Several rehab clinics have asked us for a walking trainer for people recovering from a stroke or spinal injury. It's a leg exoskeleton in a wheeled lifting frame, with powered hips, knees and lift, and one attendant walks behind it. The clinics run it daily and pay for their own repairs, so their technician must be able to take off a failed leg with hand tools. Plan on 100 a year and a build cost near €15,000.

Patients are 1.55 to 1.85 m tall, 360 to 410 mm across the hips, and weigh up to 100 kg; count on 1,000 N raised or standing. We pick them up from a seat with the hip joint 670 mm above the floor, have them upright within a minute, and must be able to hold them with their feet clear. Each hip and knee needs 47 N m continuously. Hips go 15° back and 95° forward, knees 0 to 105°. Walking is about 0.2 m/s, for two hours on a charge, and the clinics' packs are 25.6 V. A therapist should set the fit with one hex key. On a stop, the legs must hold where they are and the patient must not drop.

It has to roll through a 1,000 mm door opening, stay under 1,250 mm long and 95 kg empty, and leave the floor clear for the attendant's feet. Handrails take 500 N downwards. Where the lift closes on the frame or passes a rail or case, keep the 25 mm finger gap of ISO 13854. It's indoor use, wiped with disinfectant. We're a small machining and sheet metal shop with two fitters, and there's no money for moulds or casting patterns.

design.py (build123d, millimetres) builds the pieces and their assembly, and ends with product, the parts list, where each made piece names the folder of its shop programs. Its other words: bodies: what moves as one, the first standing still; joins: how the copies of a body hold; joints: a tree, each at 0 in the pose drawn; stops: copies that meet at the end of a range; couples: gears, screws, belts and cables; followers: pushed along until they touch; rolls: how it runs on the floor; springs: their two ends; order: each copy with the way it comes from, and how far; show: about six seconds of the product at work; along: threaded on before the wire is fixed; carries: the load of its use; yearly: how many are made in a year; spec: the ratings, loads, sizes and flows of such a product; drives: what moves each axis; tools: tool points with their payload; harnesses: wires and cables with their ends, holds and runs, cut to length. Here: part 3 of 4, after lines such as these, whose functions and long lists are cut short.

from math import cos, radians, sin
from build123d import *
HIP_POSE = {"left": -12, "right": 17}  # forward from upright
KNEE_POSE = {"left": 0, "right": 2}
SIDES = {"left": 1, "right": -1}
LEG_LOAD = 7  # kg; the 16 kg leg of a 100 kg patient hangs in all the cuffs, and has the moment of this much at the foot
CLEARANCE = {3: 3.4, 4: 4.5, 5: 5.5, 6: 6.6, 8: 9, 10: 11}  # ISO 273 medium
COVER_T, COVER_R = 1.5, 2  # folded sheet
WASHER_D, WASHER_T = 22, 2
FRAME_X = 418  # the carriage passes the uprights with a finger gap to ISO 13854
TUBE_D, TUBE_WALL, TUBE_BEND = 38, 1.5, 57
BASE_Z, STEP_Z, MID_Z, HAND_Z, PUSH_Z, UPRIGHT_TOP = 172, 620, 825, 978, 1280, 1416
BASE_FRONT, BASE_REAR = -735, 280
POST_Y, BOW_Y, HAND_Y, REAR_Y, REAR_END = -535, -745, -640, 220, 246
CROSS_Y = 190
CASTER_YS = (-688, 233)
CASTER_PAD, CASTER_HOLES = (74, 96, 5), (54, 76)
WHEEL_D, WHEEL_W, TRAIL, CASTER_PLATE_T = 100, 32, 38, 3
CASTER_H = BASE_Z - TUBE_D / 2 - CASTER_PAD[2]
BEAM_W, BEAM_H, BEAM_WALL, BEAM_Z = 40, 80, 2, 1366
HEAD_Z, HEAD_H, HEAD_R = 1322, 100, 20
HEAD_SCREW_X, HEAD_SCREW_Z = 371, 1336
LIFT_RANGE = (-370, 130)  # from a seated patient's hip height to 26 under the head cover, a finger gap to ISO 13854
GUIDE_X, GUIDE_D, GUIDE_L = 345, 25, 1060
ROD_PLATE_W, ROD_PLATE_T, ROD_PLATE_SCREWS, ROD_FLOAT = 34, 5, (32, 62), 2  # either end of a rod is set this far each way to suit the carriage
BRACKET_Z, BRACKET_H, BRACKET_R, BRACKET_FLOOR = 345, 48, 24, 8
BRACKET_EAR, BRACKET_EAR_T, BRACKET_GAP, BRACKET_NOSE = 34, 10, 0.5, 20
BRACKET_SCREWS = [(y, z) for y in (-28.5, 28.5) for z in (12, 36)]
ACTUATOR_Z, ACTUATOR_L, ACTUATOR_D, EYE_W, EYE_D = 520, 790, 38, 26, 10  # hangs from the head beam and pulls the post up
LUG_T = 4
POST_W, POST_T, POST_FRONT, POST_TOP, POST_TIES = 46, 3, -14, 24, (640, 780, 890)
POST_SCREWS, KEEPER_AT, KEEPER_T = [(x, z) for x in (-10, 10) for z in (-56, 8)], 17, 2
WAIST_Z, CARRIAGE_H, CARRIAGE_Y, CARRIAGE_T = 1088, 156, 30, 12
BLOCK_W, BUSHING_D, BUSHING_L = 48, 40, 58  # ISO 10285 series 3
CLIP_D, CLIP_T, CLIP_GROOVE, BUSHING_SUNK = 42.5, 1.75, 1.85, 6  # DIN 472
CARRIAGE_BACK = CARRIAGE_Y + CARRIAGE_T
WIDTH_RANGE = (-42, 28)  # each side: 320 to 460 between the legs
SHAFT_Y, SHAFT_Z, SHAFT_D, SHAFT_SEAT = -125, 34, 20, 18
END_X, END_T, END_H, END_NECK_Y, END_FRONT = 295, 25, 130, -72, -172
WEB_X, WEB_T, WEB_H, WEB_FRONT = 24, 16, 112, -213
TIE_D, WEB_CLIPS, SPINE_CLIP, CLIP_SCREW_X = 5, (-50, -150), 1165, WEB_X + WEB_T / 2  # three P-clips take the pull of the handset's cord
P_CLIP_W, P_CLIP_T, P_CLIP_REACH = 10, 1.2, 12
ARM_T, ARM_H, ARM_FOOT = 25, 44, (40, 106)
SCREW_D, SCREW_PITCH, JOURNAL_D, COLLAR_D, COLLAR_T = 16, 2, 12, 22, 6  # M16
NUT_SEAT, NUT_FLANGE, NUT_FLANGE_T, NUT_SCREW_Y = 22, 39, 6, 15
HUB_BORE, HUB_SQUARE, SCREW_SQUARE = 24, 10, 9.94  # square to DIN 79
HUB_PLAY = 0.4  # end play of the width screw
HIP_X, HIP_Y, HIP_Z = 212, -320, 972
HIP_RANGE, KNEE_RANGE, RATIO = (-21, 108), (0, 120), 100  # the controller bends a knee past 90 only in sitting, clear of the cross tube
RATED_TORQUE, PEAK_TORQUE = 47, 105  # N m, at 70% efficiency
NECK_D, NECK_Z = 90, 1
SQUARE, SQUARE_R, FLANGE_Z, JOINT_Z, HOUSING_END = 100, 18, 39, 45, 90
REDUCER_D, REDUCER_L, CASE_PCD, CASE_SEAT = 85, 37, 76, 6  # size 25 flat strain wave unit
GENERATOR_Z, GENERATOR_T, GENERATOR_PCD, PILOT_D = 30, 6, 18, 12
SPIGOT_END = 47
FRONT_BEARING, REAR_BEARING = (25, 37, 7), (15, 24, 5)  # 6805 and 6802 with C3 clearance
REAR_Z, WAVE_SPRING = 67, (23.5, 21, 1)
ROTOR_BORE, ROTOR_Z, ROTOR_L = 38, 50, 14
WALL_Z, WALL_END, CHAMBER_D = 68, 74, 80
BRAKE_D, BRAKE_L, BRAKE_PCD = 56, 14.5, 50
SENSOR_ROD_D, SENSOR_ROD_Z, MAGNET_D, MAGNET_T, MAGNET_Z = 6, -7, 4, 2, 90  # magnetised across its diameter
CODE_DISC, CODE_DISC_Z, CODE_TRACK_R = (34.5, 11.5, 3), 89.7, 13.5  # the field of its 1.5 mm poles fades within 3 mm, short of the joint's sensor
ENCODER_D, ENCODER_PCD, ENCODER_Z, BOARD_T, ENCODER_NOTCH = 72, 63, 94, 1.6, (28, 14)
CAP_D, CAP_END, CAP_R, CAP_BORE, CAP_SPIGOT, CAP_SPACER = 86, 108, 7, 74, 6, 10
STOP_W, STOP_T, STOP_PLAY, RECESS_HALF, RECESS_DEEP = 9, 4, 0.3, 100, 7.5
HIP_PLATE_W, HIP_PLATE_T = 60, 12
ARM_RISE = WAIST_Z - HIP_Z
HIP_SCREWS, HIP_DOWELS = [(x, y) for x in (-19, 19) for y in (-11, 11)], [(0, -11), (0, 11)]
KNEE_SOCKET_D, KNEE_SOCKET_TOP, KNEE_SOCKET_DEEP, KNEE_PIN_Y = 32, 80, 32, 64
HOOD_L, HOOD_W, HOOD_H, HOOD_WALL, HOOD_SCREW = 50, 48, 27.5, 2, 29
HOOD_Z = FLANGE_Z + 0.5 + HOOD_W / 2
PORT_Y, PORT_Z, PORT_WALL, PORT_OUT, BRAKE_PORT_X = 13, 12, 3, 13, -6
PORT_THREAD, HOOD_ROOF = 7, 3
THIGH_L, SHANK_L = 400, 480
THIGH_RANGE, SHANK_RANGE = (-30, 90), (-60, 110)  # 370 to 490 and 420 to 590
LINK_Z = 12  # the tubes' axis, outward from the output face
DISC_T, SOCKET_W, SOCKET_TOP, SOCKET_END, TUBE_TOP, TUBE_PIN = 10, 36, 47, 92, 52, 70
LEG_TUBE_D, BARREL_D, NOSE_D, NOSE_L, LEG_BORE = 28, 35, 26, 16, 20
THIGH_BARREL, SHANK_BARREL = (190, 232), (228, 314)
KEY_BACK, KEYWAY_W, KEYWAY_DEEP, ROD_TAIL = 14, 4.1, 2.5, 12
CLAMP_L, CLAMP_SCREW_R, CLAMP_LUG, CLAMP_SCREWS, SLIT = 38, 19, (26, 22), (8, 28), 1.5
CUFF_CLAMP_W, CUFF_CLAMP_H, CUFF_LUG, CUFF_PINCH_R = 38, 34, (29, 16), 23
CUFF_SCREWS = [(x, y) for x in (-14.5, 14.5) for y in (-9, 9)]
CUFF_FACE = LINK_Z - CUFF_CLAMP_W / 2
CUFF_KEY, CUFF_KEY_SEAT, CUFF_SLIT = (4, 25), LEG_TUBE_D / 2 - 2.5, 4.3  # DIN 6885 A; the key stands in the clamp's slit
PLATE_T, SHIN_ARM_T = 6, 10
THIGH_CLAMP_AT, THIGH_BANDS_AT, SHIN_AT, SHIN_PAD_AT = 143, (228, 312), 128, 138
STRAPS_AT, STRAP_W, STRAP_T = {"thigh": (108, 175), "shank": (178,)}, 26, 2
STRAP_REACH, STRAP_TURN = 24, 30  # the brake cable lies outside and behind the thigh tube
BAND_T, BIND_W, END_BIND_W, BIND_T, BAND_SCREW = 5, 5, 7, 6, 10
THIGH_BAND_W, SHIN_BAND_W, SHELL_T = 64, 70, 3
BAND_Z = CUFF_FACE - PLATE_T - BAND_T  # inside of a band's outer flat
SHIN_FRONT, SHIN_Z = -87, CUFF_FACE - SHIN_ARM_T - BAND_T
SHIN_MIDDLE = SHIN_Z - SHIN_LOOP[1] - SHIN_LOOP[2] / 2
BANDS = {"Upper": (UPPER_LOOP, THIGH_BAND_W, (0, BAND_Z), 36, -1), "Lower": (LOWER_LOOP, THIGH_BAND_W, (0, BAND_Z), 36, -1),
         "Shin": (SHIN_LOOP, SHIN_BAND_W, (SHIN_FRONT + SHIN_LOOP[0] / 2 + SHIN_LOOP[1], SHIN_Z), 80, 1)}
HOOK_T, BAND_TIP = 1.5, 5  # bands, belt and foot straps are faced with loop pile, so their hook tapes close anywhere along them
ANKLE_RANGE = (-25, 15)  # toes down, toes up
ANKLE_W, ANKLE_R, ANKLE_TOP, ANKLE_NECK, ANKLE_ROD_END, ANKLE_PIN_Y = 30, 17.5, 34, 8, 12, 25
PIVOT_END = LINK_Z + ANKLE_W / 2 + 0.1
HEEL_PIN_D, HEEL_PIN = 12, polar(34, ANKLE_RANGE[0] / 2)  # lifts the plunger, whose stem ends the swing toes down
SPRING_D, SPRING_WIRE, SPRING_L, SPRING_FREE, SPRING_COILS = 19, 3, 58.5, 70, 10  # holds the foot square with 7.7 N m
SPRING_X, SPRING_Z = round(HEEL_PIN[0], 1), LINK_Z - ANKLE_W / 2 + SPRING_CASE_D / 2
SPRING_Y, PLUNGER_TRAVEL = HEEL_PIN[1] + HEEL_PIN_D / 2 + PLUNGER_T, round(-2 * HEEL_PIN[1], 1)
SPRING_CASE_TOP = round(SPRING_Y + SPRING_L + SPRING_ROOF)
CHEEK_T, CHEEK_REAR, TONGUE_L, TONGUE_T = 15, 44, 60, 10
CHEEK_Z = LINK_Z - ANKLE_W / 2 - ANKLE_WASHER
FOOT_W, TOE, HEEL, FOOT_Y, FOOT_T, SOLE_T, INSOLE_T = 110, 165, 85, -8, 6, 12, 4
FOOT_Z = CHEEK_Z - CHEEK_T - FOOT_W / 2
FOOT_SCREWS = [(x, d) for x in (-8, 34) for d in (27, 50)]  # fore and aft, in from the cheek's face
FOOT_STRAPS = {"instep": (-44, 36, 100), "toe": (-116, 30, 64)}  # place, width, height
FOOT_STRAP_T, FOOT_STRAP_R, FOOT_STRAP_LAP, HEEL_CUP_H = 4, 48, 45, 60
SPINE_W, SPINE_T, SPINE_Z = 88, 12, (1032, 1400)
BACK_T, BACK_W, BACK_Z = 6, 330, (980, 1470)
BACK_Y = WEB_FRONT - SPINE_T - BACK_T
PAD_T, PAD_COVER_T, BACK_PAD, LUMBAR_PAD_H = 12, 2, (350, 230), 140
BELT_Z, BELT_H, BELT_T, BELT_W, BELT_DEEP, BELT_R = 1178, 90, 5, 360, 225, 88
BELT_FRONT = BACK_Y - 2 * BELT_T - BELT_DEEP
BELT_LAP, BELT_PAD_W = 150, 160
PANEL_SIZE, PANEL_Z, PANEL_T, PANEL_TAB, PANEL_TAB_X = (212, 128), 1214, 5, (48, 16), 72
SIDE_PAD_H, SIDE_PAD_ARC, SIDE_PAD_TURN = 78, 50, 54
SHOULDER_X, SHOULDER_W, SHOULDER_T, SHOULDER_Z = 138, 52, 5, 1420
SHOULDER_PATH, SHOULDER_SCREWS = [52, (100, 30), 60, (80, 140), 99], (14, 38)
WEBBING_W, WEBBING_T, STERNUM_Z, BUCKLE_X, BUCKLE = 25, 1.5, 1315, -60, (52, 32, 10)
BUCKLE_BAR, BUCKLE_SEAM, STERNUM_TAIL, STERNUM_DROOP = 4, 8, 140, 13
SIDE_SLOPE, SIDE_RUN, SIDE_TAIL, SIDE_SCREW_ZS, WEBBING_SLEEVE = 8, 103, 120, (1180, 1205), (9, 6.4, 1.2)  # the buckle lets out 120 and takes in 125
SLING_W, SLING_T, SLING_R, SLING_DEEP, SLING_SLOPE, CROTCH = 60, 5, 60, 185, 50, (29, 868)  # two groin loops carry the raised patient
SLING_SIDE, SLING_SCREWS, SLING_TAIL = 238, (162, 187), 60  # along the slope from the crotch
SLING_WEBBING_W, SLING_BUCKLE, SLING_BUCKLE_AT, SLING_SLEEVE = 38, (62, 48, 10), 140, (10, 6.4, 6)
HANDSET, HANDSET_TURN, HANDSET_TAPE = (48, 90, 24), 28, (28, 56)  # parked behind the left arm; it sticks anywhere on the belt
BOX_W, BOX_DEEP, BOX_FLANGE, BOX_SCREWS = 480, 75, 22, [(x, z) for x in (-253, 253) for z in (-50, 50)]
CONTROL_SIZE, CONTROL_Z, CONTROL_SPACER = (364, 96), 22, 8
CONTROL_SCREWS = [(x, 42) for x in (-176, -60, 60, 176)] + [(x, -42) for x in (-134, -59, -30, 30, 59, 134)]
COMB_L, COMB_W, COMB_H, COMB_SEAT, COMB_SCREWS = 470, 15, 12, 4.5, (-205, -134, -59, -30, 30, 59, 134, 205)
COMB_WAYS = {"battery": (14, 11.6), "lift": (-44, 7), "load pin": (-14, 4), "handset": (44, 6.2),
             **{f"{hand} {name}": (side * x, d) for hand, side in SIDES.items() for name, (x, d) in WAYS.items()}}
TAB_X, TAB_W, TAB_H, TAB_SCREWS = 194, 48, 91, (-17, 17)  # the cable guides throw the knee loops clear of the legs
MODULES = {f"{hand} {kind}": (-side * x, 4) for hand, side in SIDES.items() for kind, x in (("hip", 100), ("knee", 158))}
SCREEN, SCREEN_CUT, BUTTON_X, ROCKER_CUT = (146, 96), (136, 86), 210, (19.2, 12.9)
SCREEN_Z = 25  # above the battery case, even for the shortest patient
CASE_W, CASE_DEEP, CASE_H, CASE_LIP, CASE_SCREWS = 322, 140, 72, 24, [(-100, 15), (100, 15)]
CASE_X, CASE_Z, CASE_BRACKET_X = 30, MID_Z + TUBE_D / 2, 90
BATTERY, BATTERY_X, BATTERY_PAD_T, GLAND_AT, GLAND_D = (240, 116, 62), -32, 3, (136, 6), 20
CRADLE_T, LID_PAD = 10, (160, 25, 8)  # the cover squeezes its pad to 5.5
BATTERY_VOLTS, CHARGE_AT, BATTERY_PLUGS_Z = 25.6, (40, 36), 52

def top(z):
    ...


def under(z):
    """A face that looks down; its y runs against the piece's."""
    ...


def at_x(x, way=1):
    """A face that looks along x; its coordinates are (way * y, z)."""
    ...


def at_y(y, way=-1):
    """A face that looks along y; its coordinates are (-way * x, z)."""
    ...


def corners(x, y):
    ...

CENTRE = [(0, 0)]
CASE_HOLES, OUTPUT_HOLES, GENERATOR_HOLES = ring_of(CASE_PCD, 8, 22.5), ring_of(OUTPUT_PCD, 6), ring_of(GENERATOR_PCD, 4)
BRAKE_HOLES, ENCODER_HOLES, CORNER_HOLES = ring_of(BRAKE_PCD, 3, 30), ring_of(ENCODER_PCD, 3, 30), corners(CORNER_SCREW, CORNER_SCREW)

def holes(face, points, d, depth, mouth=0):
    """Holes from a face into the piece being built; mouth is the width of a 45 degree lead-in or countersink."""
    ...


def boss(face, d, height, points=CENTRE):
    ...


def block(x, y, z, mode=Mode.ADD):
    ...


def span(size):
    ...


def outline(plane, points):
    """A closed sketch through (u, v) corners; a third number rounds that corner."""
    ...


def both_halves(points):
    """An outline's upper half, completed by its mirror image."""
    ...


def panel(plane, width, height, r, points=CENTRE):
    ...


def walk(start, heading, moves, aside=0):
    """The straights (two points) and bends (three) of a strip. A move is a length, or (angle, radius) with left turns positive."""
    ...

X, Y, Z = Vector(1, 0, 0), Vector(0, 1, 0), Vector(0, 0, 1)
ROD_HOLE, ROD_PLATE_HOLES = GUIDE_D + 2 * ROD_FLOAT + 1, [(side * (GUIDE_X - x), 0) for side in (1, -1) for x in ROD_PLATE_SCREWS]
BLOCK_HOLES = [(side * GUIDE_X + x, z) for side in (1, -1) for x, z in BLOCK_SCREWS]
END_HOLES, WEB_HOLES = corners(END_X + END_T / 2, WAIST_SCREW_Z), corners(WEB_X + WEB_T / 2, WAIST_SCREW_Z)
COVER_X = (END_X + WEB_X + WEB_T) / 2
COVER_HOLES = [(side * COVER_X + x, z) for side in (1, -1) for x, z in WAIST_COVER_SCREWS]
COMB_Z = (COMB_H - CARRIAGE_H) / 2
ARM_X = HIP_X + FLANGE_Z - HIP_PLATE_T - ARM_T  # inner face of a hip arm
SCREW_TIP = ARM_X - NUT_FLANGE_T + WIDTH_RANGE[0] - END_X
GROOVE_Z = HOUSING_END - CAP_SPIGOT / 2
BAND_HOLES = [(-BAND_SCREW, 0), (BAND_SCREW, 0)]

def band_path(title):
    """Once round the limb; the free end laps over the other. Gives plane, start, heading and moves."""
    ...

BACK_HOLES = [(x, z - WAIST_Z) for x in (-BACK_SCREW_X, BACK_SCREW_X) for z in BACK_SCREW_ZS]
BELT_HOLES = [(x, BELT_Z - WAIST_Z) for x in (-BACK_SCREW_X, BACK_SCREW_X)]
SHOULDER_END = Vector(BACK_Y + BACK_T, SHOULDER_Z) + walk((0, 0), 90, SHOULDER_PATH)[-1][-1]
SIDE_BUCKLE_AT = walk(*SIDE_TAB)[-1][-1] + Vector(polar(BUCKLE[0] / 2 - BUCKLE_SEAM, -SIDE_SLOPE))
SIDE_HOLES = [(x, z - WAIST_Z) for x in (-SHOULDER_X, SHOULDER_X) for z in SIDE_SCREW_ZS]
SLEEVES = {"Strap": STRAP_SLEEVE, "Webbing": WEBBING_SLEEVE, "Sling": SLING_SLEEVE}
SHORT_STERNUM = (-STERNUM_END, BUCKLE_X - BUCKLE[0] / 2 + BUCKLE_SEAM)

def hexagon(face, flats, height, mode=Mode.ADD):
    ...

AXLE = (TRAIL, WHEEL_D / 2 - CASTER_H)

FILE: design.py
def make_caster_plate():
    with BuildPart() as part:
        extrude(panel(Plane.XY, CASTER_PAD[0] - 4, CASTER_PAD[1] - 4, 8), -CASTER_PLATE_T)
        boss(under(0), 56, 12)
        boss(under(0), 14, 26)
        boss(under(-22), 24, 4)
        holes(top(0), corners(CASTER_HOLES[0] / 2, CASTER_HOLES[1] / 2), CLEARANCE[6], CASTER_PLATE_T)
    return part.part


def make_caster_fork():
    with BuildPart() as part:
        extrude(outline(Plane.YZ, [(-20, -22), (66, -22, 8), (66, -46), (52, -112, 12), (24, -112, 12), (14, -70, 30), (-20, -42)]), WHEEL_W / 2 + 7, both=True)
        revolve(outline(Plane.XZ, [(0, -12.1), (32, -12.1, 3), (32, -42, 10), (0, -42)]), Axis.Z)
        block(span(WHEEL_W + 0.4), (-40, 80), (-120, -44), Mode.SUBTRACT)
        boss(at_x(-WHEEL_W / 2 - 10), 12, WHEEL_W + 20, [AXLE])
        holes(top(-12), CENTRE, 14.1, 12)
        holes(top(-21.9), CENTRE, 24.2, 4.2)
        extrude(outline(Plane.YZ, [(44, -22), (44, -16), (76, -16, 10), (102, -30), (99, -35), (75, -22)]), 15, both=True)  # brake pedal
    return part.part


def make_caster_wheel():
    r, w = WHEEL_D / 2, WHEEL_W / 2
    with BuildPart() as part:
        revolve(outline(Plane.XZ, both_halves([(6.05, w), (r - 14, w), (r - 13, w - 2), (r, w - 1, 9)])), Axis.Z)
    return part.part


def make_cuff_knob():
    with BuildPart() as part:
        revolve(outline(Plane.XZ, [(0, -16), (2.5, -16), (2.5, 0), (4.25, 0), (4.25, 9), (11, 11, 4), (11, 25, 6), (0, 25)]), Axis.Z)
    return part.part


def buckle(length, width, t, webbing):
    between = length - 2 * BUCKLE_BAR - 3
    with BuildPart() as part:
        extrude(panel(Plane.XY, length, width, 4), t)
        fillet(part.edges().group_by(Axis.Z)[-1], 2)
        extrude(panel(Plane.XY, 3, webbing + 1, 1, [(x, 0) for x in span(between)]), t, mode=Mode.SUBTRACT)
        block(span(between), span(webbing), (2, t - 2), Mode.SUBTRACT)
        holes(top(t), [(0, y) for y in span(width + 16)], 24, t)
    return part.part


def make_touch_panel():
    with BuildPart() as part:
        extrude(panel(Plane.XY, *SCREEN, 4), 4)
        block(span(SCREEN_CUT[0]), span(SCREEN_CUT[1]), (-18, 0))
        block(span(112), span(66), (3.5, 4), Mode.SUBTRACT)
    return part.part


def make_stop_button():
    with BuildPart() as part:
        revolve(outline(Plane.XZ, [(0, -24), (10, -24), (10, -12), (11, -12), (11, 0), (15, 0), (15, 8), (9, 8), (9, 16), (20, 16), (20, 28, 8), (0, 28)]), Axis.Z)
    return part.part


def make_on_switch():
    with BuildPart() as part:
        block(span(21), span(15), (0, 2))
        block(span(19), span(12.7), (-11, 0))
        block(span(7.8), span(4.8), (-17.1, -11))
        extrude(outline(Plane.XZ, [(-8, 2), (8, 2), (8, 5), (-8, 3)]), 5, both=True)
    return part.part


def make_gland():
    with BuildPart() as part:
        boss(under(0), GLAND_D, 8)
        hexagon(Plane.XY, 24, 3.5)
        revolve(outline(Plane.XZ, [(0, 3.5), (10, 3.5), (10, 5.5), (13, 5.5), (13, 19), (10, 25), (0, 25)]), Axis.Z)
        holes(top(25), CENTRE, COMB_WAYS["battery"][1], 33)
    return part.part


def thin_nut(d, flats, height):
    with BuildPart() as part:
        hexagon(Plane.XY, flats, height)
        holes(top(height), CENTRE, d, height)
    return part.part


# ======== Layout: every copy's place, body, joins and step of assembly
# Screws go in with medium threadlocker, but for those with lock nuts and those of the clamps that the therapist sets.
PLACES, BODIES, UNITS = {}, {"frame": []}, {}
JOINS, JOINTS, STOPS, COUPLES, FOLLOWERS, DRIVES, SPRINGS, TOOLS, WHEELS = [], [], [], [], [], [], [], [], []
HERE, FLIP, UPSIDE_DOWN = Location(), Rot(0, 180, 0), Rot(0, 0, 180)
ON_LINK = Pos(0, 0, LINK_Z) * Rot(-90, 0, 0)


class Stage:
    """A sub-assembly with a frame of its own, and the steps that build it."""

    def __init__(self, name, body, frame=HERE):
        self.name, self.body, self.frame, self.steps = name, body, frame, []

    def point(self, *at):
        return [round(v, 4) for v in (self.frame * Pos(*at)).position]

    def way(self, direction):
        return [round(v, 6) for v in (self.frame * Pos(direction)).position - self.frame.position]

    def copy(self, piece, place, body=None):
        PLACES.setdefault(piece, []).append(self.frame * place)
        name = f"{piece}-{len(PLACES[piece])}"
        BODIES.setdefault(body or self.body, []).append(name)
        return name

    def step(self, names, way=None, travel=0, **more):
        if isinstance(way, list):
            more["path"] = [self.way(move) for move in way]
        elif way is not None:
            more.update({"from": self.way(way), "travel": travel})
        self.steps.append({"put": names, **more})
        return names

    def put(self, piece, place=HERE, way=None, travel=0, body=None, to=(), by=None, **more):
        name = self.copy(piece, place, body)
        JOINS.extend([name, other, by] for other in to)
        return self.step([name], way, travel, **more)[0]

    def unit(self, parts, place, way, travel):
        return self.step([self.copy(piece, place, body) for piece, body in parts], way, travel)

    def pattern(self, piece, face, points, travel, body=None, at=HERE):
        seat = at * face.location
        return self.step([self.copy(piece, seat * Pos(*p), body) for p in points], Plane(seat).z_dir, travel)

    def fit(self, stage, way=None, travel=0):
        self.steps.append({"group": stage.name, "steps": stage.steps})
        self.step(["@" + stage.name], way, travel)

    def joint(self, name, kind, on, moves, axis, at=(0, 0, 0), **more):
        JOINTS.append({"name": name, "type": kind, "on": on, "moves": moves, "at": self.point(*at), "axis": self.way(axis), **more})


def ends_of(joint, limits, *pairs):
    STOPS.extend({"joint": joint, "at": at, "between": pair} for at, pair in zip(limits, (pairs[0], pairs[-1])))


def outward(side, x, y=0, z=0):
    return Plane((side * x, y, z), Y, X * side).location


def forward(y, z=0, x=0):
    return Pos(x, y, z) * Plane.XZ.location


def backward(y, z=0, x=0):
    return Pos(x, 0, z) * at_y(y, 1).location


def side_frame(hand):
    """TIG welded in a jig."""
    stage = Stage(f"{hand} side frame", "frame", Pos(SIDES[hand] * FRAME_X, 0, 0))
    base = stage.put("Base rail", backward(BASE_FRONT, BASE_Z))
    for y in CASTER_YS:
        stage.put("Caster pad", Pos(0, y, CASTER_H), -Z, 30, to=[base], by="weld")
    upright = stage.put("Upright", Pos(0, 0, BASE_Z), Z, 40, to=[base], by="weld")
    post = stage.put("Rear post", Pos(0, REAR_Y, BASE_Z), Z, 40, to=[base], by="weld")
    rail = stage.put("Rear rail", backward(0, MID_Z), Y, 280, to=[upright, post], by="weld")
    bow = stage.put("Front bow", Pos(0, 0, MID_Z), -Y, 260, to=[base, upright], by="weld")
    handrail = stage.put("Handrail", Pos(0, 0, HAND_Z), -Y, 200, to=[bow, upright], by="weld")
    stage.put("Tube cap", forward(BASE_FRONT, BASE_Z), -Y, 20, to=[base], by="weld")
    stage.put("Tube cap", backward(BASE_REAR, BASE_Z), Y, 20, to=[base], by="weld")
    stage.put("Tube cap", backward(REAR_END, MID_Z), Y, 20, to=[rail], by="weld")
    return stage, {"base": base, "upright": upright, "rail": rail, "bow": bow, "handrail": handrail}


def casters(main):
    for hand, side in SIDES.items():
        for end, y in zip(("front", "rear"), CASTER_YS):
            at, swivel, wheel = Pos(side * FRAME_X, y, CASTER_H), f"{hand} {end} swivel", f"{hand} {end} wheel"
            tyre = main.copy("Caster wheel", at * Pos(0, *AXLE) * Plane.YZ.location, wheel)
            main.step([main.copy("Caster plate", at), main.copy("Caster fork", at, swivel), tyre], -Z, 40)
            points = corners(CASTER_HOLES[0] / 2, CASTER_HOLES[1] / 2)
            main.pattern("Button screw M6x16", top(CASTER_PAD[2]), points, 40, at=at)
            main.pattern("Lock nut M6", under(-CASTER_PLATE_T), points, 10, at=at)
            main.joint(swivel, "hinge", "frame", swivel, Z, at.position)
            main.joint(wheel, "hinge", swivel, wheel, X, (at * Pos(0, *AXLE)).position)
            WHEELS.append([wheel, tyre])


def waist_unit():
    waist = Stage("waist unit", "carriage", Pos(0, 0, WAIST_Z))
    waist.joint("lift", "slide", "frame", "carriage", Z, (GUIDE_X, 0, 0), range=LIFT_RANGE)
    waist.put("Centre web", outward(1, WEB_X))
    waist.pattern("Width shaft", at_x(-END_X - SHAFT_SEAT), [(SHAFT_Y, -SHAFT_Z), (SHAFT_Y, SHAFT_Z)], 400)
    waist.put("Centre web", outward(1, -WEB_X - WEB_T), -X, 320)
    for hand, side in SIDES.items():
        hip, wheel, out = f"{hand} hip arm", f"{hand} handwheel", X * side
        arm = Stage(hip, hip, waist.frame * outward(side, ARM_X, SHAFT_Y))
        bar = arm.put("Hip arm")
        slides = [arm.put("Slide bush", Pos(0, y, ARM_T), Z, 40, to=[bar], by="press") for y in (-SHAFT_Z, SHAFT_Z)]
        nut = arm.put("Width nut", under(0).location, -Z, 40)
        arm.pattern("Cap screw M4x14", under(-NUT_FLANGE_T), [(-NUT_SCREW_Y, 0), (NUT_SCREW_Y, 0)], 20)
        screw = arm.put("Width screw", Pos(0, 0, END_X - ARM_X), Z, 90, wheel)
        tip = END_X + SCREW_TIP - ARM_X
        washer = arm.put("Large washer", under(tip).location, -Z, 10, wheel)
        arm.put("Cap screw M6x12", under(tip - WASHER_T).location, -Z, 20, wheel)
        waist.fit(arm, out, 170)
        end = Stage(f"{hand} end block", "carriage", waist.frame * outward(side, END_X))
        plate = end.put("End block")
        end.put("Thrust bush", Pos(SHAFT_Y, 0, 0) * under(0).location, -Z, 40, to=[plate], by="press")
        waist.fit(end, out, 70)
        hub = outward(side, END_X + END_T + HUB_PLAY, SHAFT_Y)
        for piece, height in (("Handwheel", 0), ("Large washer", HUB_BORE), ("Button screw M6x12", HUB_BORE + WASHER_T)):
            waist.put(piece, hub * Pos(0, 0, height), out, 40, wheel)
        turn = -SCREW_PITCH / 360
        arm.joint(wheel, "hinge", "carriage", wheel, Z, range=sorted(v / turn for v in WIDTH_RANGE))
        arm.joint(f"{hand} width", "slide", "carriage", hip, Z, (0, SHAFT_Z, 0), range=WIDTH_RANGE)
        COUPLES.append({"follows": f"{hand} width", "drive": wheel, "ratio": turn, "between": [nut, screw]})
        ends_of(f"{hand} width", WIDTH_RANGE, [nut, washer], [slides[0], plate])
    waist.put("Carriage plate", forward(CARRIAGE_BACK), Y, 40)
    waist.pattern("Cap screw M8x30", at_y(CARRIAGE_BACK, 1), END_HOLES, 40)
    waist.pattern("Sunk screw M8x30", at_y(CARRIAGE_BACK, 1), WEB_HOLES, 40)
    for hand, side in SIDES.items():
        guide = Stage(f"{hand} bearing block", "carriage", waist.frame * Pos(side * GUIDE_X, 0, 0))
        guide.put("Bearing block")
        for face in (top(CARRIAGE_H / 2 - BUSHING_SUNK), under(BUSHING_SUNK - CARRIAGE_H / 2)):
            guide.pattern("Ball bushing", face.offset(-BUSHING_L), CENTRE, 70)
            guide.pattern("Circlip", face, CENTRE, 10)
        waist.fit(guide, X * side, 70)
    waist.pattern("Cap screw M6x22", at_y(CARRIAGE_BACK, 1), BLOCK_HOLES, 30)
    return waist


def lift_drive(main):
    """The actuator hangs from the head beam by its rod, and carries the post on a load pin."""
    waist, eye = Pos(0, 0, WAIST_Z), ACTUATOR_Z + ACTUATOR_L
    main.put("Lift post", waist, [Z * -150, Y * -800], body="carriage")
    main.pattern("Button screw M6x14", at_y(CARRIAGE_Y - POST_T), POST_SCREWS, 20, "carriage", waist)
    case, rod = main.unit([("Lift actuator", "carriage"), ("Lift actuator rod", "frame")], Pos(0, 0, ACTUATOR_Z), [Y * -50, Z * -300, Y * -750], 0)
    DRIVES.append({"joint": "lift", "by": [rod, case], "rated": 3000, "peak": 3000, "speed": 12, "brake": True})
    ends_of("lift", LIFT_RANGE, [case, rod])
    main.put("Cap screw M10x50", outward(1, EYE_W / 2 + LUG_T, 0, eye), X, 60)
    main.put("Lock nut M10", outward(-1, EYE_W / 2 + LUG_T, 0, eye), -X, 30)
    for side in SIDES.values():
        main.put("Clevis spacer", outward(side, EYE_W / 2 + 0.1, 0, ACTUATOR_Z), -Z, 60, "carriage")
    pin = outward(-1, POST_W / 2, 0, ACTUATOR_Z) * UPSIDE_DOWN
    main.put("Load pin", pin, -X, 70, "carriage")
    main.pattern("Button screw M4x6", top(KEEPER_T), [(0, -KEEPER_AT)], 20, "carriage", pin)
    main.put("Lock nut M10", outward(1, POST_W / 2, 0, ACTUATOR_Z), X, 30, "carriage")


def lift(main):
    brackets = []
    for side in SIDES.values():
        at = Pos(side * FRAME_X, 0, BRACKET_Z) * Rot(0, 0, 90 + 90 * side)
        upright = f"Upright-{len(brackets) + 1}"
        main.put("Rod bracket", at, X * -side, 60, to=[upright], by="clamp")
        main.put("Bracket cap", at, X * side, 60, to=[upright], by="clamp")
        main.pattern("Cap screw M5x20", at_x(-BRACKET_GAP - BRACKET_EAR_T, -1), BRACKET_SCREWS, 30, at=at)
        brackets.append(at)
    main.fit(waist_unit(), -Y, 900)
    JOINS.extend([nut, "Head beam-1", "crimp"] for nut in main.pattern("Rivet nut M6", top(BEAM_Z + BEAM_H / 2), ROD_PLATE_HOLES, 20))
    for at in brackets:
        foot_of_rod = at * Pos(FRAME_X - GUIDE_X, 0, 0)
        seat = foot_of_rod * Pos(0, 0, BEAM_Z + BEAM_H / 2 - BRACKET_Z)
        main.put("Guide rod", foot_of_rod * Pos(0, 0, BRACKET_FLOOR), Z, GUIDE_L + 20)
        main.put("Rod plate", seat, Z, 20)
        for piece, height in (("Large washer", ROD_PLATE_T), ("Button screw M6x20", ROD_PLATE_T + WASHER_T)):
            main.pattern(piece, top(height), [(x, 0) for x in ROD_PLATE_SCREWS], 30, at=seat)
        main.pattern("Set screw M6x8", at_y(-GUIDE_D / 2 - 8), [(0, BRACKET_H / 2)], 20, at=foot_of_rod)
    lift_drive(main)
    for side in SIDES.values():
        main.put("Waist cover", Pos(side * COVER_X, 0, WAIST_Z) * Rot(0, 90 - 90 * side, 0), -Y, 420, "carriage")
    main.pattern("Button screw M4x10", at_y(CARRIAGE_Y - COVER_T), COVER_HOLES, 20, "carriage", Pos(0, 0, WAIST_Z))
    head = Stage("head cover", "frame", Pos(0, 0, HEAD_Z))
    head.put("Head lid", Pos(0, 0, HEAD_H - COVER_T), Z, 20, to=[head.put("Head band")], by="weld")
    screws = [(x, HEAD_SCREW_Z) for x in (-HEAD_SCREW_X, HEAD_SCREW_X)]
    for way in (-1, 1):
        JOINS.extend([nut, "Head beam-1", "crimp"] for nut in main.pattern("Rivet nut M4", at_y(way * BEAM_W / 2, way), screws, 20))
    main.fit(head, Z, 120)
    for way in (-1, 1):
        main.pattern("Button screw M4x10", at_y(way * (HEAD_R + COVER_T), way), screws, 20)


def link(name, frame, tube_piece, clamp_at, side):
    """Output arm and tube, bonded and pinned, with the cuff clamp slid over its key first."""
    stage = Stage(f"{name} link", name, frame)
    tube = stage.put(tube_piece, ON_LINK)
    stage.put("Cuff key", ON_LINK * forward(-CUFF_KEY_SEAT, -clamp_at), Z, 20, to=[tube], by="glue")
    at = ON_LINK * Pos(0, 0, -clamp_at) * (FLIP if side > 0 else HERE)
    stage.put("Cuff clamp", at, Y, 130, to=[tube], by="clamp")
    stage.pattern("Cuff knob" if tube_piece == "Shank tube" else "Cap screw M5x16", at_x(CUFF_LUG[1] / 2), [(-CUFF_PINCH_R, 0)], 30, at=at)
    arm = stage.put("Output arm", HERE, Y, 60, to=[tube], by="glue")
    stage.put("Dowel 6x36", Pos(0, -TUBE_PIN, -7), -Z, 50, to=[arm], by="press")
    rod = stage.put("Sensor rod", HERE, Z, 20, to=[arm], by="glue")
    stage.put("Output magnet", Pos(0, 0, MAGNET_Z), Z, 10, to=[rod], by="glue")
    return stage, arm, tube


def socket(hood, port, seat, size, wall):
    """A panel socket with its nut; gives the copy and its frame."""
    out = Plane(seat).z_dir
    name = hood.put(f"{port.capitalize()} socket", seat, out, 20)
    hood.put(f"Socket nut {size}", seat * under(-wall).location, [out * -6, Y * -30])
    return name, Stage(port, hood.body, hood.frame * seat)

def drive(hand, kind, frame, fixed, limb, arm):
    """Frameless motor, strain wave unit, stop, brake and two encoders."""
    side, name, knee = SIDES[hand], f"{hand} {kind}", kind == "knee"
    rotor, title = f"{name} rotor", kind.capitalize()
    stage = Stage(f"{name} drive", fixed, frame)
    housing = stage.put(f"{title} housing")
    front = stage.unit([("Front bearing outer", fixed), ("Front bearing inner", rotor)], Pos(0, 0, SPIGOT_END - FRONT_BEARING[2]), Z, 20)
    spindle = Stage(rotor, rotor, frame)
    shaft = spindle.put("Rotor shaft")
    magnets = spindle.put("Motor rotor", HERE, -Z, 40, to=[shaft], by="glue")
    rear = spindle.unit([("Rear bearing outer", fixed), ("Rear bearing inner", rotor)], Pos(0, 0, REAR_Z), Z, 40)
    stage.fit(spindle, Z, 30)
    turned_out = frame.inverse() * limb.frame
    _, flexspline, generator = stage.step([stage.copy("Reducer case", HERE), stage.copy("Reducer output", turned_out, limb.body), stage.copy("Wave generator", HERE, rotor)], -Z, 50)
    stage.pattern("Cap screw M3x12", under(GENERATOR_Z), GENERATOR_HOLES, 50, rotor)
    turned = (side > 0) != knee
    stop_holes = [(-x if turned else x, -y) for x, y in CASE_HOLES[2:4]]
    stage.pattern("Cap screw M4x40", under(CASE_SEAT), [p for p in CASE_HOLES if all((Vector(p) - Vector(q)).length > 1 for q in stop_holes)], 60)
    stop = stage.put(f"{name.capitalize()} stop", Pos(0, 0, NECK_Z), -Z, 20)
    stage.pattern("Cap screw M4x50", under(NECK_Z - STOP_T), stop_holes, 60)
    motor = Stage(f"{name} motor", fixed, frame)
    shell = motor.put("Motor housing")
    motor.put("Wave spring", Pos(0, 0, REAR_Z + REAR_BEARING[2]), -Z, 40)
    stator = motor.put("Motor stator", HERE, -Z, 40, to=[shell], by="glue")
    JOINS.extend([[front[0], housing, "press"], [front[1], shaft, "press"], [rear[1], shaft, "press"]])
    stage.fit(motor, Z, 60)  # with flange sealant on the spigot
    stage.pattern("Cap screw M5x16", under(FLANGE_Z), CORNER_HOLES, 60)
    brake, _ = stage.unit([("Brake", fixed), ("Brake disc", rotor)], HERE, Z, 30)
    stage.pattern("Cap screw M3x20", top(WALL_END + BRAKE_L), BRAKE_HOLES, 30)
    ring = stage.put("Rotor magnet ring", Pos(0, 0, CODE_DISC_Z), Z, 10, rotor, to=[shaft], by="glue")
    stage.fit(limb, -Z, 110)
    stage.pattern("Cap screw M6x14", under(6 - DISC_T), OUTPUT_HOLES, 30, limb.body, turned_out)
    hood = Stage(f"{name} hood", fixed, frame * Pos(0, SQUARE / 2, HOOD_Z) * (HERE if side > 0 else FLIP))
    hood.put(f"{title} hood")
    ports = (("motor", "motor" if knee else "hybrid", -PORT_Z), ("encoder", "encoder", PORT_Z))
    sockets = {port: socket(hood, piece, at_x(HOOD_L / 2).location * Pos(PORT_Y, z * side), "M16", PORT_WALL) for port, piece, z in ports}
    if knee:
        sockets["brake"] = socket(hood, "brake", backward(HOOD_H, 0, BRAKE_PORT_X), "M8", HOOD_ROOF)
    stage.put("Hood gasket", backward(SQUARE / 2, HOOD_Z), Y, 20, to=[shell], by="glue")
    stage.fit(hood, Y, 30)
    stage.pattern("Button screw M3x8", at_y(3, 1), [(-HOOD_SCREW, 0), (HOOD_SCREW, 0)], 30, at=frame.inverse() * hood.frame)
    stage.pattern("Spacer M3x20", top(WALL_END), ENCODER_HOLES, 30)
    board = stage.put("Encoder board", Pos(0, 0, ENCODER_Z), Z, 20)
    posts = stage.pattern("Spacer M3x10", top(ENCODER_Z + BOARD_T), ENCODER_HOLES, 20)
    cap = Stage(f"{name} cap", fixed, frame)
    cap.put("Drive cap")
    cap.put("Cap seal", Pos(0, 0, GROOVE_Z), -Z, 10)
    stage.fit(cap, Z, 40)
    stage.pattern("Sealing screw", top(CAP_END), ENCODER_HOLES, 20)
    axis, pose = Z * (side if knee else -side), (KNEE_POSE if knee else HIP_POSE)[hand]
    limits = [v - pose for v in (KNEE_RANGE if knee else HIP_RANGE)]
    stage.joint(name, "hinge", fixed, limb.body, axis, (0, 0, LINK_Z), range=limits)
    stage.joint(rotor, "hinge", fixed, rotor, axis, (0, 0, ROTOR_Z))
    COUPLES.append({"follows": rotor, "drive": name, "ratio": -RATIO, "between": [generator, flexspline], "unit": True})
    DRIVES.append({"joint": name, "by": [stator, magnets], "rated": RATED_TORQUE, "peak": PEAK_TORQUE, "speed": 150, "brake": True})
    ends_of(name, limits, [arm, stop])
    UNITS[name] = {"stage": stage, "sockets": sockets, "stator": stator, "brake": brake, "board": board, "open": ring, "wired": posts[-1]}
    return stage


def telescope(stage, hand, name, frame, tube, barrel, travel, lower, rod):
    """The length clamp goes on the tube's nose, the rod slides in, and the dog screw enters its keyway."""
    at, body, down = frame * ON_LINK, f"{hand} {name}", -Plane(frame).y_dir
    seat = at * Pos(0, 0, -barrel[1]) * Rot(0, 0, -90 * SIDES[hand])
    clamp = stage.put(f"{hand.capitalize()} length clamp", seat, down, 30, body, to=[tube], by="clamp")
    stage.fit(lower, down, 190)
    key, = stage.pattern("Key screw", at_y(LEG_BORE / 2 - KEYWAY_DEEP + 10.3, 1), [(0, KEY_BACK - barrel[1])], 20, body, at)
    stage.pattern("Cap screw M6x20", at_x(SIDES[hand] * CLAMP_LUG[1] / 2, SIDES[hand]), [(SIDES[hand] * CLAMP_SCREW_R, -s) for s in CLAMP_SCREWS], 30, body, seat)
    stage.joint(f"{body} length", "slide", body, lower.body, down, seat.position, range=travel, holds_by=[clamp, rod], after={"lift": LIFT_RANGE[1]})
    ends_of(f"{body} length", travel, [rod, key])


def bound(stage, piece, binding, place, width, axis, **more):
    """A band with edge tape sewn along both sides."""
    name = stage.put(piece, place, **more)
    for way in (axis, -axis):
        stage.put(binding, place * Pos(way * (width + BIND_W) / 2), way, 20, to=[name], by="sew")
    return name


def closed_band(stage, title, limb):
    name = bound(stage, f"{title} band", f"{title} binding", HERE, BANDS[title][1], Y)
    plane, *path = band_path(title)
    end = plane.location * Pos(walk(*path)[-1][-1]) * Rot(0, 0, BANDS[title][3] - 90) * Rot(90, 0, 0)
    stage.put(f"{limb} end binding", end * Pos(END_BIND_W / 2, 0, 0), Plane(end).z_dir, 20, to=[name], by="sew")
    stage.put(f"{title} hook tape", in_place="opened", to=[name], by="sew")  # sewn on while the band lies open
    return name


def cuffs(stage, hand, thigh, shank):
    turn, inward = HERE if SIDES[hand] > 0 else UPSIDE_DOWN, X * -SIDES[hand]
    body = f"{hand} thigh"
    stage.put("Thigh carrier", thigh * Pos(0, 0, CUFF_FACE - PLATE_T), inward, 30, body)
    stage.pattern("Button screw M4x12", under(CUFF_FACE - PLATE_T), CUFF_SCREWS, 20, body, thigh * Pos(0, -THIGH_CLAMP_AT, 0))
    for title, s in zip(("Upper", "Lower"), THIGH_BANDS_AT):
        cuff = Stage(f"{hand} {title.lower()} cuff", body, thigh * Pos(0, -s, 0) * turn)
        shell = cuff.put("Thigh shell", HERE, Y, 80, to=[closed_band(cuff, title, "Thigh")], by="sew")
        cuff.put("Thigh liner", HERE, Y, 80, to=[shell], by="sew")
        cuff.pattern("Band sleeve", top(BAND_Z), BAND_HOLES, 20)
        stage.fit(cuff, inward, 40)
        stage.pattern("Button screw M5x14", under(BAND_Z - SHELL_T), BAND_HOLES, 20, body, cuff.frame)
    body = f"{hand} shank"
    at = shank * Pos(0, -SHIN_AT, 0) * turn
    stage.put("Shin arm", at, inward, 40, body)
    stage.pattern("Button screw M4x16", under(CUFF_FACE - SHIN_ARM_T), CUFF_SCREWS, 20, body, at)
    cuff = Stage(f"{hand} shin cuff", body, at)
    shell = cuff.put("Shin shell", HERE, Y, 130, to=[closed_band(cuff, "Shin", "Shin")], by="sew")
    cuff.put("Tee nut M6", Pos(0, 0, SHIN_MIDDLE) * at_x(SHIN_FRONT + SHELL_T).location, X, 20)
    liner = Stage(f"{hand} shin liner", body, shank * Pos(0, -SHIN_PAD_AT, 0) * turn)
    liner.put("Shin pad binding", in_place="wound", to=[liner.put("Shin pad", to=[shell], by="sew")], by="sew")  # led round the edge as it is sewn
    cuff.fit(liner, [X * 20, Y * 200])
    stage.fit(cuff, [Plane(at).x_dir * 10, inward * 150])
    front = Plane((SHIN_FRONT - BAND_T - SHIN_ARM_T, 0, SHIN_MIDDLE), Z, -X)
    stage.pattern("Shin plate", front, CENTRE, 20, body, at)
    stage.pattern("Shin screw", front.offset(PLATE_T), CENTRE, 30, body, at)


def foot(hand, frame):
    side, body = SIDES[hand], f"{hand} foot"
    stage = Stage(body, body, frame * Pos(0, FOOT_Y, FOOT_Z) * Rot(-90, 0, 0))
    turn = HERE if side > 0 else FLIP
    plate = stage.put("Foot plate", Pos(0, 0, FOOT_T / 2) * turn)
    for kind, (x, width, height) in FOOT_STRAPS.items():
        strap = bound(stage, f"{kind.capitalize()} strap", f"{kind.capitalize()} binding", Pos(side * x, 0, 0), width, X, in_place="threaded", to=[plate], by="glue")
        stage.put("Foot hook tape", Pos(side * x, 0, height), in_place="opened", to=[strap], by="sew")
    stage.put("Sole", Pos(0, 0, -SOLE_T / 2) * turn, -Z, 20, to=[plate], by="glue")
    hinge = Stage(f"{body} bracket", body, frame)
    bracket = hinge.put(f"{hand.capitalize()} foot bracket")
    hinge.put("Ankle pivot", HERE, -Z, 90, to=[bracket], by="press")
    pin = hinge.put("Dowel 12x40", Pos(side * HEEL_PIN[0], HEEL_PIN[1], CHEEK_Z - CHEEK_T), Z, 30, to=[bracket], by="press")
    stage.fit(hinge, [Y * -4, Z * -60])
    stage.pattern("Sunk screw M6x16", at_y(FOOT_Y - TONGUE_T), [(side * x, CHEEK_Z - d) for x, d in FOOT_SCREWS], 30, at=stage.frame.inverse() * frame)
    stage.put("Insole", Pos(0, 0, FOOT_T + INSOLE_T / 2) * turn, X * -side, 260, to=[plate], by="glue")
    stage.put("Heel cup", Pos(0, 0, FOOT_T + HEEL_CUP_H / 2) * turn, Z, 30, to=[plate], by="glue")
    TOOLS.append({"on": plate, "at": stage.point(0, 0, FOOT_T), "payload_kg": LEG_LOAD})
    return stage, bracket, pin


def lower_shank(hand, shank):
    side, body = SIDES[hand], f"{hand} lower shank"
    stage = Stage(body, body, shank * Pos(0, -SHANK_L, 0))
    ankle = stage.put(f"{hand.capitalize()} ankle block")
    stage.put("Ankle bush", under(LINK_Z - ANKLE_W / 2).location, -Z, 40, to=[ankle], by="press")
    rod = stage.put("Shank rod", Pos(0, SHANK_L, 0) * ON_LINK, Y, 50, to=[ankle], by="glue")
    stage.put("Dowel 6x30", Pos(0, ANKLE_PIN_Y, LINK_Z - 15), -Z, 40, to=[ankle], by="press")
    x, slide = side * SPRING_X, f"{hand} plunger"
    spring = stage.put("Ankle spring", backward(SPRING_Y, SPRING_Z, x), -Y, 80, slide)
    plunger = stage.put("Ankle plunger", backward(SPRING_Y, SPRING_Z, x), -Y, 70, slide)
    screw = stage.put("Button screw M6x35", backward(SPRING_CASE_TOP, SPRING_Z, x), Y, 40, slide)
    SPRINGS.append({"copy": spring, "from": [slide, stage.point(x, SPRING_Y, SPRING_Z)], "to": [body, stage.point(x, SPRING_Y + SPRING_L, SPRING_Z)]})
    plate, bracket, pin = foot(hand, stage.frame)
    stage.fit(plate, -Z, 50)
    stage.put("Large washer", Pos(0, 0, PIVOT_END), Z, 10, plate.body)
    stage.put("Button screw M6x12", Pos(0, 0, PIVOT_END + WASHER_T), Z, 20, plate.body)
    stage.joint(f"{hand} ankle", "hinge", body, plate.body, Z * -side, (0, 0, LINK_Z), range=ANKLE_RANGE, after={"lift": LIFT_RANGE[1]})
    ends_of(f"{hand} ankle", ANKLE_RANGE, [pin, plunger], [bracket, ankle])
    stage.joint(slide, "slide", body, slide, Y, (x, SPRING_Y, SPRING_Z), range=(0, PLUNGER_TRAVEL))
    ends_of(slide, (0, PLUNGER_TRAVEL), [screw, ankle], [plunger, ankle])
    FOLLOWERS.append({"joint": slide, "between": [plunger, pin], "toward": -1})
    return stage, rod


def leg(main, hand):
    side = SIDES[hand]
    hip = Plane((side * HIP_X, HIP_Y, HIP_Z), Y * side, X * side).location
    thigh = hip * Rot(0, 0, -side * HIP_POSE[hand])
    knee = thigh * Pos(0, -THIGH_L, 0)
    shank = knee * Rot(0, 0, side * KNEE_POSE[hand])
    stage = Stage(f"{hand} leg", f"{hand} hip arm")
    upper, arm, thigh_tube = link(f"{hand} thigh", thigh, "Thigh tube", THIGH_CLAMP_AT, side)
    stage.fit(drive(hand, "hip", hip, stage.body, upper, arm))
    lower, arm, shank_tube = link(f"{hand} shank", shank, "Shank tube", SHIN_AT, side)
    knee_drive = drive(hand, "knee", knee, f"{hand} lower thigh", lower, arm)
    housing = knee_drive.steps[0]["put"]
    rod = knee_drive.put("Thigh rod", Pos(0, THIGH_L, 0) * ON_LINK, Y, 50, to=housing, by="glue")
    knee_drive.put("Dowel 6x30", Pos(0, KNEE_PIN_Y, LINK_Z - 15), -Z, 40, to=housing, by="press")
    telescope(stage, hand, "thigh", thigh, thigh_tube, THIGH_BARREL, THIGH_RANGE, knee_drive, rod)
    telescope(stage, hand, "shank", shank, shank_tube, SHANK_BARREL, SHANK_RANGE, *lower_shank(hand, shank))
    cuffs(stage, hand, thigh, shank)
    seat = thigh * ON_LINK * Pos(0, 0, -STRAPS_AT["thigh"][0]) * Rot(0, 0, side * STRAP_TURN)
    strap = stage.put("Cable strap", seat, body=upper.body, in_place="wound", to=[thigh_tube], by="tie")  # the straps close with hook-and-loop
    UNITS[f"{hand} knee"]["strap"] = strap, Stage("strap", upper.body, seat)
    for frame, s, body, tube in ((thigh, STRAPS_AT["thigh"][1], upper.body, thigh_tube), (shank, STRAPS_AT["shank"][0], lower.body, shank_tube)):
        stage.put("Tube strap", frame * ON_LINK * Pos(0, 0, -s), body=body, in_place="wound", to=[tube], by="tie")
    for x, y in HIP_DOWELS:
        main.put("Dowel 5x20", hip * Pos(x, ARM_RISE + y, FLANGE_Z - HIP_PLATE_T - 10), X * side, 20, stage.body, to=[f"Hip arm-{1 + (side < 0)}"], by="press")
    main.fit(stage, [X * side * 12, Y * -900])
    main.pattern("Cap screw M6x20", top(FLANGE_Z - 5), [(x, ARM_RISE + y) for x, y in HIP_SCREWS], 30, stage.body, hip)


def bound_pad(name, piece, binding, frame):
    stage = Stage(name, "carriage", frame)
    pad = stage.put(piece)
    stage.put(binding, in_place="wound", to=[pad], by="sew")  # led round the edge as it is sewn
    return stage, pad


def anchor(main, kind, screw, face, points, frame):
    """The washer squeezes the fabric, and then bears on the sleeve."""
    length = SLEEVES[kind][2]
    for piece, height in ((f"{kind} sleeve", 0), ("Large washer", length), (screw, length + WASHER_T)):
        main.pattern(piece, face.offset(height), points, 30, "carriage", frame)


def groin_loop(main, side):
    at, front = Pos(side * CROTCH[0], BACK_Y + BACK_T, CROTCH[1]) * Rot(0, side * (90 - SLING_SLOPE) - 90, 0), -SLING_DEEP - SLING_T
    strap = main.put("Groin strap", at, body="carriage", in_place="threaded")
    main.put("Sling buckle", at * forward(front - WEBBING_T, 0, SLING_BUCKLE_AT), -Y, 300, "carriage")
    main.put("Groin tab", at, body="carriage", in_place="threaded", to=[strap], by="sew")
    main.put("Hip webbing", at, body="carriage", in_place="threaded")
    anchor(main, "Sling", "Button screw M6x14", at_y(0, 1), [(-s, 0) for s in SLING_SCREWS], at)


def side_strap(main, side, shoulder):
    at = Pos(side * SHOULDER_X, SHOULDER_END.X, SHOULDER_END.Y)
    tab = main.put("Side tab", at, X * side, 100, "carriage", to=[shoulder], by="sew")
    main.put("Buckle", at * Pos(0, SIDE_BUCKLE_AT.X, SIDE_BUCKLE_AT.Y) * Rot(-SIDE_SLOPE, 0, 90), X * side, 100, "carriage", to=[tab], by="sew")
    main.put("Side webbing", at, body="carriage", in_place="threaded")


def trunk_harness(main):
    body, waist = "carriage", Pos(0, 0, WAIST_Z)
    main.put("Spine", forward(WEB_FRONT, WAIST_Z), -Y, 600, body)
    main.pattern("Sunk screw M8x30", at_y(WEB_FRONT - SPINE_T), WEB_HOLES, 40, body, waist)
    plate = main.put("Back plate", forward(BACK_Y + BACK_T, WAIST_Z), Z, 500, body)
    main.pattern("Button screw M6x16", at_y(BACK_Y), BACK_HOLES, 30, body, waist)
    main.put("Lumbar pad", forward(BACK_Y, BACK_Z[0] + LUMBAR_PAD_H / 2), -Y, 600, body, to=[plate], by="glue")  # both pads pull off their adhesive hook-and-loop tape
    stage = Stage("back pad", body, forward(BACK_Y, BACK_Z[1] - BACK_PAD[1] / 2))
    back = stage.put("Back pad", Pos(0, 0, PAD_T - PAD_COVER_T), Z, 20, to=[stage.put("Back foam", to=[plate], by="glue")], by="glue")
    stage.put("Back pad binding", in_place="wound", to=[back], by="sew")  # led round the edge as it is sewn
    main.fit(stage, -Y, 600)
    girdle = Stage("chest belt", body, Pos(0, BACK_Y, BELT_Z))
    chest = bound(girdle, "Chest belt", "Belt binding", HERE, BELT_H, Z)
    girdle.put("Belt hook tape", forward(HOOK_T - BELT_T - BELT_DEEP, 0, (BELT_LAP - BELT_W) / 2 + BELT_R), Z, 100, to=[chest], by="sew")
    for hand, side in SIDES.items():
        corner = Pos(side * (BELT_W / 2 - BELT_R), BELT_FRONT + BELT_T + BELT_R, BELT_Z) * Rot(0, 0, side * SIDE_PAD_TURN - 90)
        stage, pad = bound_pad(f"{hand} side pad", "Side pad", "Side pad binding", corner)
        girdle.fit(stage, Plane(corner).x_dir, 60)
        JOINS.append([pad, chest, "sew"])
    main.fit(girdle, -Y, 600)
    anchor(main, "Strap", "Button screw M6x20", at_y(BACK_Y), BELT_HOLES, waist)
    main.put("Belt pad", forward(BACK_Y - BELT_T, BELT_Z), [Y * -20, Z * 400], body=body, to=[chest], by="glue")
    stage, pad = bound_pad("front panel", "Front panel", "Panel binding", forward(BELT_FRONT, PANEL_Z))
    main.fit(stage, -Y, 300)
    JOINS.append([pad, chest, "sew"])  # to the belt's outer end
    for side in SIDES.values():
        main.put("Panel tab", forward(BELT_FRONT, PANEL_Z - (PANEL_SIZE[1] + PANEL_TAB[1]) / 2 - BIND_W, side * PANEL_TAB_X), -Y, 300, body, to=[chest], by="sew")
    straps = []
    for hand, side in SIDES.items():
        stage, strap = bound_pad(f"{hand} shoulder strap", "Shoulder strap", "Shoulder binding", Pos(side * SHOULDER_X, BACK_Y + BACK_T, SHOULDER_Z))
        main.fit(stage, Z, 300)
        anchor(main, "Strap", "Button screw M6x12", at_y(0, 1), [(0, z) for z in SHOULDER_SCREWS], stage.frame)
        main.put("Strap patch", forward(SHOULDER_END.X - SHOULDER_T, STERNUM_Z, side * SHOULDER_X), -Y, 300, body, to=[strap], by="sew")
        side_strap(main, side, strap)
        groin_loop(main, side)
        straps.append(strap)
    anchor(main, "Webbing", "Button screw M6x10", at_y(BACK_Y + BACK_T, 1), SIDE_HOLES, waist)
    sternum = forward(SHOULDER_END.X + WEBBING_T, STERNUM_Z)
    short = main.put("Short sternum strap", sternum * Pos(sum(SHORT_STERNUM) / 2, 0, 0), Y, 60, body, to=straps[1:], by="sew")
    main.put("Buckle", sternum * Pos(BUCKLE_X, 0, WEBBING_T), -Y, 300, body, to=[short], by="sew")
    main.put("Long sternum strap", sternum, body=body, in_place="threaded", to=straps[:1], by="sew")
    patch = main.put("Hook tape", PARKED.frame, X, 100, body, to=[chest], by="sew")
    main.put("Handset", PARKED.frame * Pos(0, 0, HOOK_T), X, 100, body, to=[patch], by="glue")


CASE = Stage("battery case", "frame", Pos(CASE_X, REAR_Y, CASE_Z))
BOX = Stage("control cover", "carriage", backward(CARRIAGE_BACK, WAIST_Z))
PARKED = Stage("handset", "carriage", Pos(BELT_W / 2 - BELT_R, BACK_Y - BELT_T - BELT_R, BELT_Z) * Rot(0, 0, HANDSET_TURN) * outward(1, BELT_R + BELT_T))
CLIPS = [Stage("clip", "carriage", seat) for seat in [Pos(CLIP_SCREW_X, y, 0) * under(WAIST_Z - WEB_H / 2).location for y in WEB_CLIPS]
         + [backward(WEB_FRONT, SPINE_CLIP, CLIP_SCREW_X) * Rot(0, 0, 180)]]


def electrics(main, tray):
    for way in (-1, 1):
        nuts = main.pattern("Clinch nut M4", at_y(way * (CASE_DEEP / 2 - COVER_T), -way), CASE_SCREWS, 6, at=CASE.frame)
        JOINS.extend([nut, tray, "press"] for nut in nuts)
    main.put("Gland", CASE.frame * Pos(*GLAND_AT) * under(0).location, -Z, 30)
    main.put("Gland nut", CASE.frame * Pos(*GLAND_AT, COVER_T), Z, 110)
    cradle = main.put("Battery cradle", CASE.frame * Pos(0, 0, COVER_T), Z, 110, to=[tray], by="glue")
    main.put("Battery cradle", CASE.frame * Pos(0, 0, COVER_T + CRADLE_T), Z, 110, to=[cradle], by="glue")
    main.pattern("Charge socket", at_x(CASE_W / 2), [CHARGE_AT], 20, at=CASE.frame)
    main.put("Socket nut M16", CASE.frame * Pos(0, *CHARGE_AT) * at_x(CASE_W / 2 - COVER_T, -1).location, [X * -10, Z * 70])
    main.put("Battery pad", CASE.frame * Pos(BATTERY_X, 0, COVER_T), Z, 110, to=[tray], by="glue")
    main.put("Battery", CASE.frame * Pos(BATTERY_X, 0, COVER_T + BATTERY_PAD_T), Z, 110)
    body, seat = "carriage", BOX.frame * Pos(0, CONTROL_Z, 0)
    main.pattern("Spacer M3x8", top(0), CONTROL_SCREWS, 20, body, seat)
    control = Stage("control board", body, seat * Pos(0, 0, CONTROL_SPACER))
    board = control.put("Control board")
    for at in MODULES.values():
        control.put("Servo module", Pos(*at, BOARD_T), Z, 20, to=[board], by="solder")
    main.fit(control, Y, 300)
    main.pattern("Button screw M3x6", top(CONTROL_SPACER + BOARD_T), CONTROL_SCREWS, 20, body, seat)
    for hand, side in SIDES.items():
        at = Pos(side * TAB_X, 0, WAIST_Z - CARRIAGE_H / 2)
        UNITS[f"{hand} knee"]["guide"] = main.put("Cable guide", at, -Z, 20, body)
        main.pattern("Button screw M4x10", under(-COVER_T), [(x, -CARRIAGE_Y - CARRIAGE_T / 2) for x in TAB_SCREWS], 20, body, at)
    for turn in (Rot(180, 0, 0), HERE):
        main.put("Cable comb", Pos(0, CARRIAGE_BACK + COMB_W, WAIST_Z + COMB_Z) * turn, Y, 300, body)
    main.pattern("Cap screw M4x35", top(2 * COMB_W - COMB_SEAT), [(x, COMB_Z) for x in COMB_SCREWS], 50, body, BOX.frame)
    for clip in CLIPS:
        main.pattern("Cable clip", top(0), CENTRE, 20, body, clip.frame)
        main.pattern("Button screw M4x10", top(2 * P_CLIP_T), CENTRE, 20, body, clip.frame)
    cover = BOX.put("Control cover")
    BOX.put("Touch panel", Pos(0, SCREEN_Z, BOX_DEEP), Z, 40, to=[cover], by="glue")
    BOX.put("On switch", Pos(-BUTTON_X, 0, BOX_DEEP), Z, 40, to=[cover], by="snap")
    BOX.put("Stop button", Pos(BUTTON_X, 0, BOX_DEEP), Z, 40)
    BOX.put("Stop button nut", Pos(BUTTON_X, 0, 0) * under(BOX_DEEP - COVER_T).location, -Z, 40)
    main.fit(BOX, Y, 300)
    main.pattern("Button screw M4x10", top(COVER_T), BOX_SCREWS, 20, body, BOX.frame)
    lid = Stage("battery cover", "frame", CASE.frame)
    lid.put("Lid pad", Pos(BATTERY_X, 0, CASE_H - LID_PAD[2]), -Z, 110, to=[lid.put("Battery cover")], by="glue")
    main.fit(lid, Z, 110)
    for way in (-1, 1):
        main.pattern("Button screw M4x6", at_y(way * (CASE_DEEP / 2 + COVER_T), way), CASE_SCREWS, 20, at=CASE.frame)


def layout():
    main = Stage("exoskeleton", "frame")
    (left, left_tubes), (right, right_tubes) = side_frame("left"), side_frame("right")
    uprights = [left_tubes["upright"], right_tubes["upright"]]
    main.fit(left)
    cross = main.put("Cross tube", Pos(0, CROSS_Y, MID_Z) * Rot(0, 90, 0), -X, 60, to=[left_tubes["rail"], right_tubes["rail"]], by="weld")
    beam = main.put("Head beam", Pos(0, 0, BEAM_Z), -X, 60, to=uprights, by="weld")
    main.fit(right, -X, 80)
    main.put("Push bar", Pos(0, 0, PUSH_Z), Y, 300, to=uprights, by="weld")
    for side in SIDES.values():
        main.put("Lift hanger", outward(1, side * (EYE_W + LUG_T) / 2 - LUG_T / 2, 0, ACTUATOR_Z + ACTUATOR_L), -Z, 60, to=[beam], by="weld")
    brackets = [main.put("Tray bracket", outward(1, CASE_X + x - LUG_T / 2, CROSS_Y, MID_Z), -Z, 60, to=[cross], by="weld") for x in (-CASE_BRACKET_X, CASE_BRACKET_X)]
    tray = main.put("Battery tray", CASE.frame, Z, 60, to=[cross, *brackets], by="weld")
    casters(main)
    lift(main)
    for hand in SIDES:
        leg(main, hand)
    trunk_harness(main)
    electrics(main, tray)
    for side, tubes in zip(SIDES.values(), (left_tubes, right_tubes)):
        x = side * FRAME_X
        for piece, place, tube in (("Base wrap", Pos(x, 0, BASE_Z) * Rot(-90, 0, 0), "base"), ("Bow wrap", Pos(x, 0, MID_Z), "bow"),
                                   ("Mid wrap", forward(-TUBE_D / 2, MID_Z, x), "bow"), ("Handrail wrap", Pos(x, 0, HAND_Z), "handrail")):
            main.put(piece, place, in_place="opened", to=[tubes[tube]], by="glue")
    return main.steps


def branch(body):
    """The joints from a body outward."""
    return [found for joint in JOINTS if joint["on"] == body for found in [joint, *branch(joint["moves"])]]


ORDER = layout()

# ======== Wiring
# BAT, 25.6 V 40 A: from the pack, which has its own protection and fuses, unplugs in its case, and is charged at 3 A through the charge socket.
# VM, 25.6 V 40 A: from BAT through the stop relays K1 and K2 in series. K1 closes first and charges VM through a resistor; each is tested alone at every start.
# LOGIC, 25.6 V 3 A: from BAT through a fuse and the on switch. +5V, 1 A: from LOGIC, for encoders, load pin and touch panel. +3V3, 0.2 A: from +5V.
# STOP_A and STOP_B: from LOGIC through one contact each of the handset's stop and of the cover's. Each feeds one relay's coil and one torque-off input of every module.
# Hip and knee motors: servo modules A1 to A4 on VM, each through a 15 A fuse, 8 A and 17 A peak, by the motor cables. Their encoders: the modules' SSI inputs, by the encoder cables.
# Brakes: 0.25 A each from STOP_A through a fuse and a transistor each, by the knees' brake cables and two cores of the hips' motor cables.
# Lift: 5 A from VM through a fuse, K3 and K4, by its own lead, which also brings its height. It stops going down when the load pin finds the weight on the feet.
ENCODER_CORES = {"+5V": "red", "GND": "blue", "CLK+": "green", "CLK-": "yellow", "JOINT+": "grey", "JOINT-": "pink", "ROTOR+": "white", "ROTOR-": "brown"}
CORES = {"motor": {"U": "brown", "V": "black", "W": "grey"}, "encoder": ENCODER_CORES, "brake": {"BRAKE": "white", "COIL": "blue"}}
# plug, cable, wire inside the drive, amps
PORTS = {"motor": ("M12 power 4", "3x0.75 screened robot cable", "AWG18 PTFE", 8), "encoder": ("M12 8", "8x0.14 screened twisted pair robot cable", "AWG28 PTFE", 0.1),
         "brake": ("M8 3", "2x0.25 robot cable", "AWG24 PTFE", 0.25)}
HYBRID = ("M12 power 6", "5x0.75 screened robot cable")
HIP_LOOPS = {"motor": 440, "encoder": 470}
KNEE_LOOPS = {"motor": ((200, 960), 60, 67, 900), "encoder": ((184, 938), 42, 89, 900)}  # place and angle of the tie, length before it and after it
TAILS, INNER_LENGTHS = {"motor": 35, "lift": 35, "encoder": 38, "brake": 38, "load pin": 38, "handset": 38, "battery": 26}, {"motor": 75, "encoder": 80, "brake": 88}


def nets_of(name, port):
    return [net if net in ("+5V", "GND", "BRAKE") else f"{name} {net}".upper().replace(" ", "_") for net in CORES[port]]


def served(name, port):
    """What one socket of a drive feeds: a hip's brake shares the motor's."""
    return [port, "brake"] if port == "motor" and "brake" not in UNITS[name]["sockets"] else [port]


PINOUTS = {"battery": ["GND", "BAT"], "lift": ["+3V3", "HEIGHT", "GND", "LIFT_B", "LIFT_A"], "load pin": ["+5V", "WEIGHT", "GND"], "handset": ["LOGIC", "HAND_A", "HAND_B", "UP_KEY", "DOWN_KEY"],
           "on switch": ["SWITCH", "LOGIC"], "stop button": ["HAND_A", "STOP_A", "HAND_B", "STOP_B"], "touch panel": ["+5V", "GND", "TX", "RX"]}
PINOUTS.update({f"{name} {port}": [net for part in served(name, port) for net in nets_of(name, part)] for name, unit in UNITS.items() for port in unit["sockets"]})
SOCKETS = {name: f"J{k}" for k, name in enumerate(PINOUTS, 1)}
COMB_Y, COMB_LEVEL = CARRIAGE_BACK + COMB_W, WAIST_Z + COMB_Z


def wire_end(copy, by, stage, at, out, row=X, **more):
    return {"on": copy, "by": by, "at": stage.point(*at), "out": stage.way(out), "row": stage.way(row), **more}
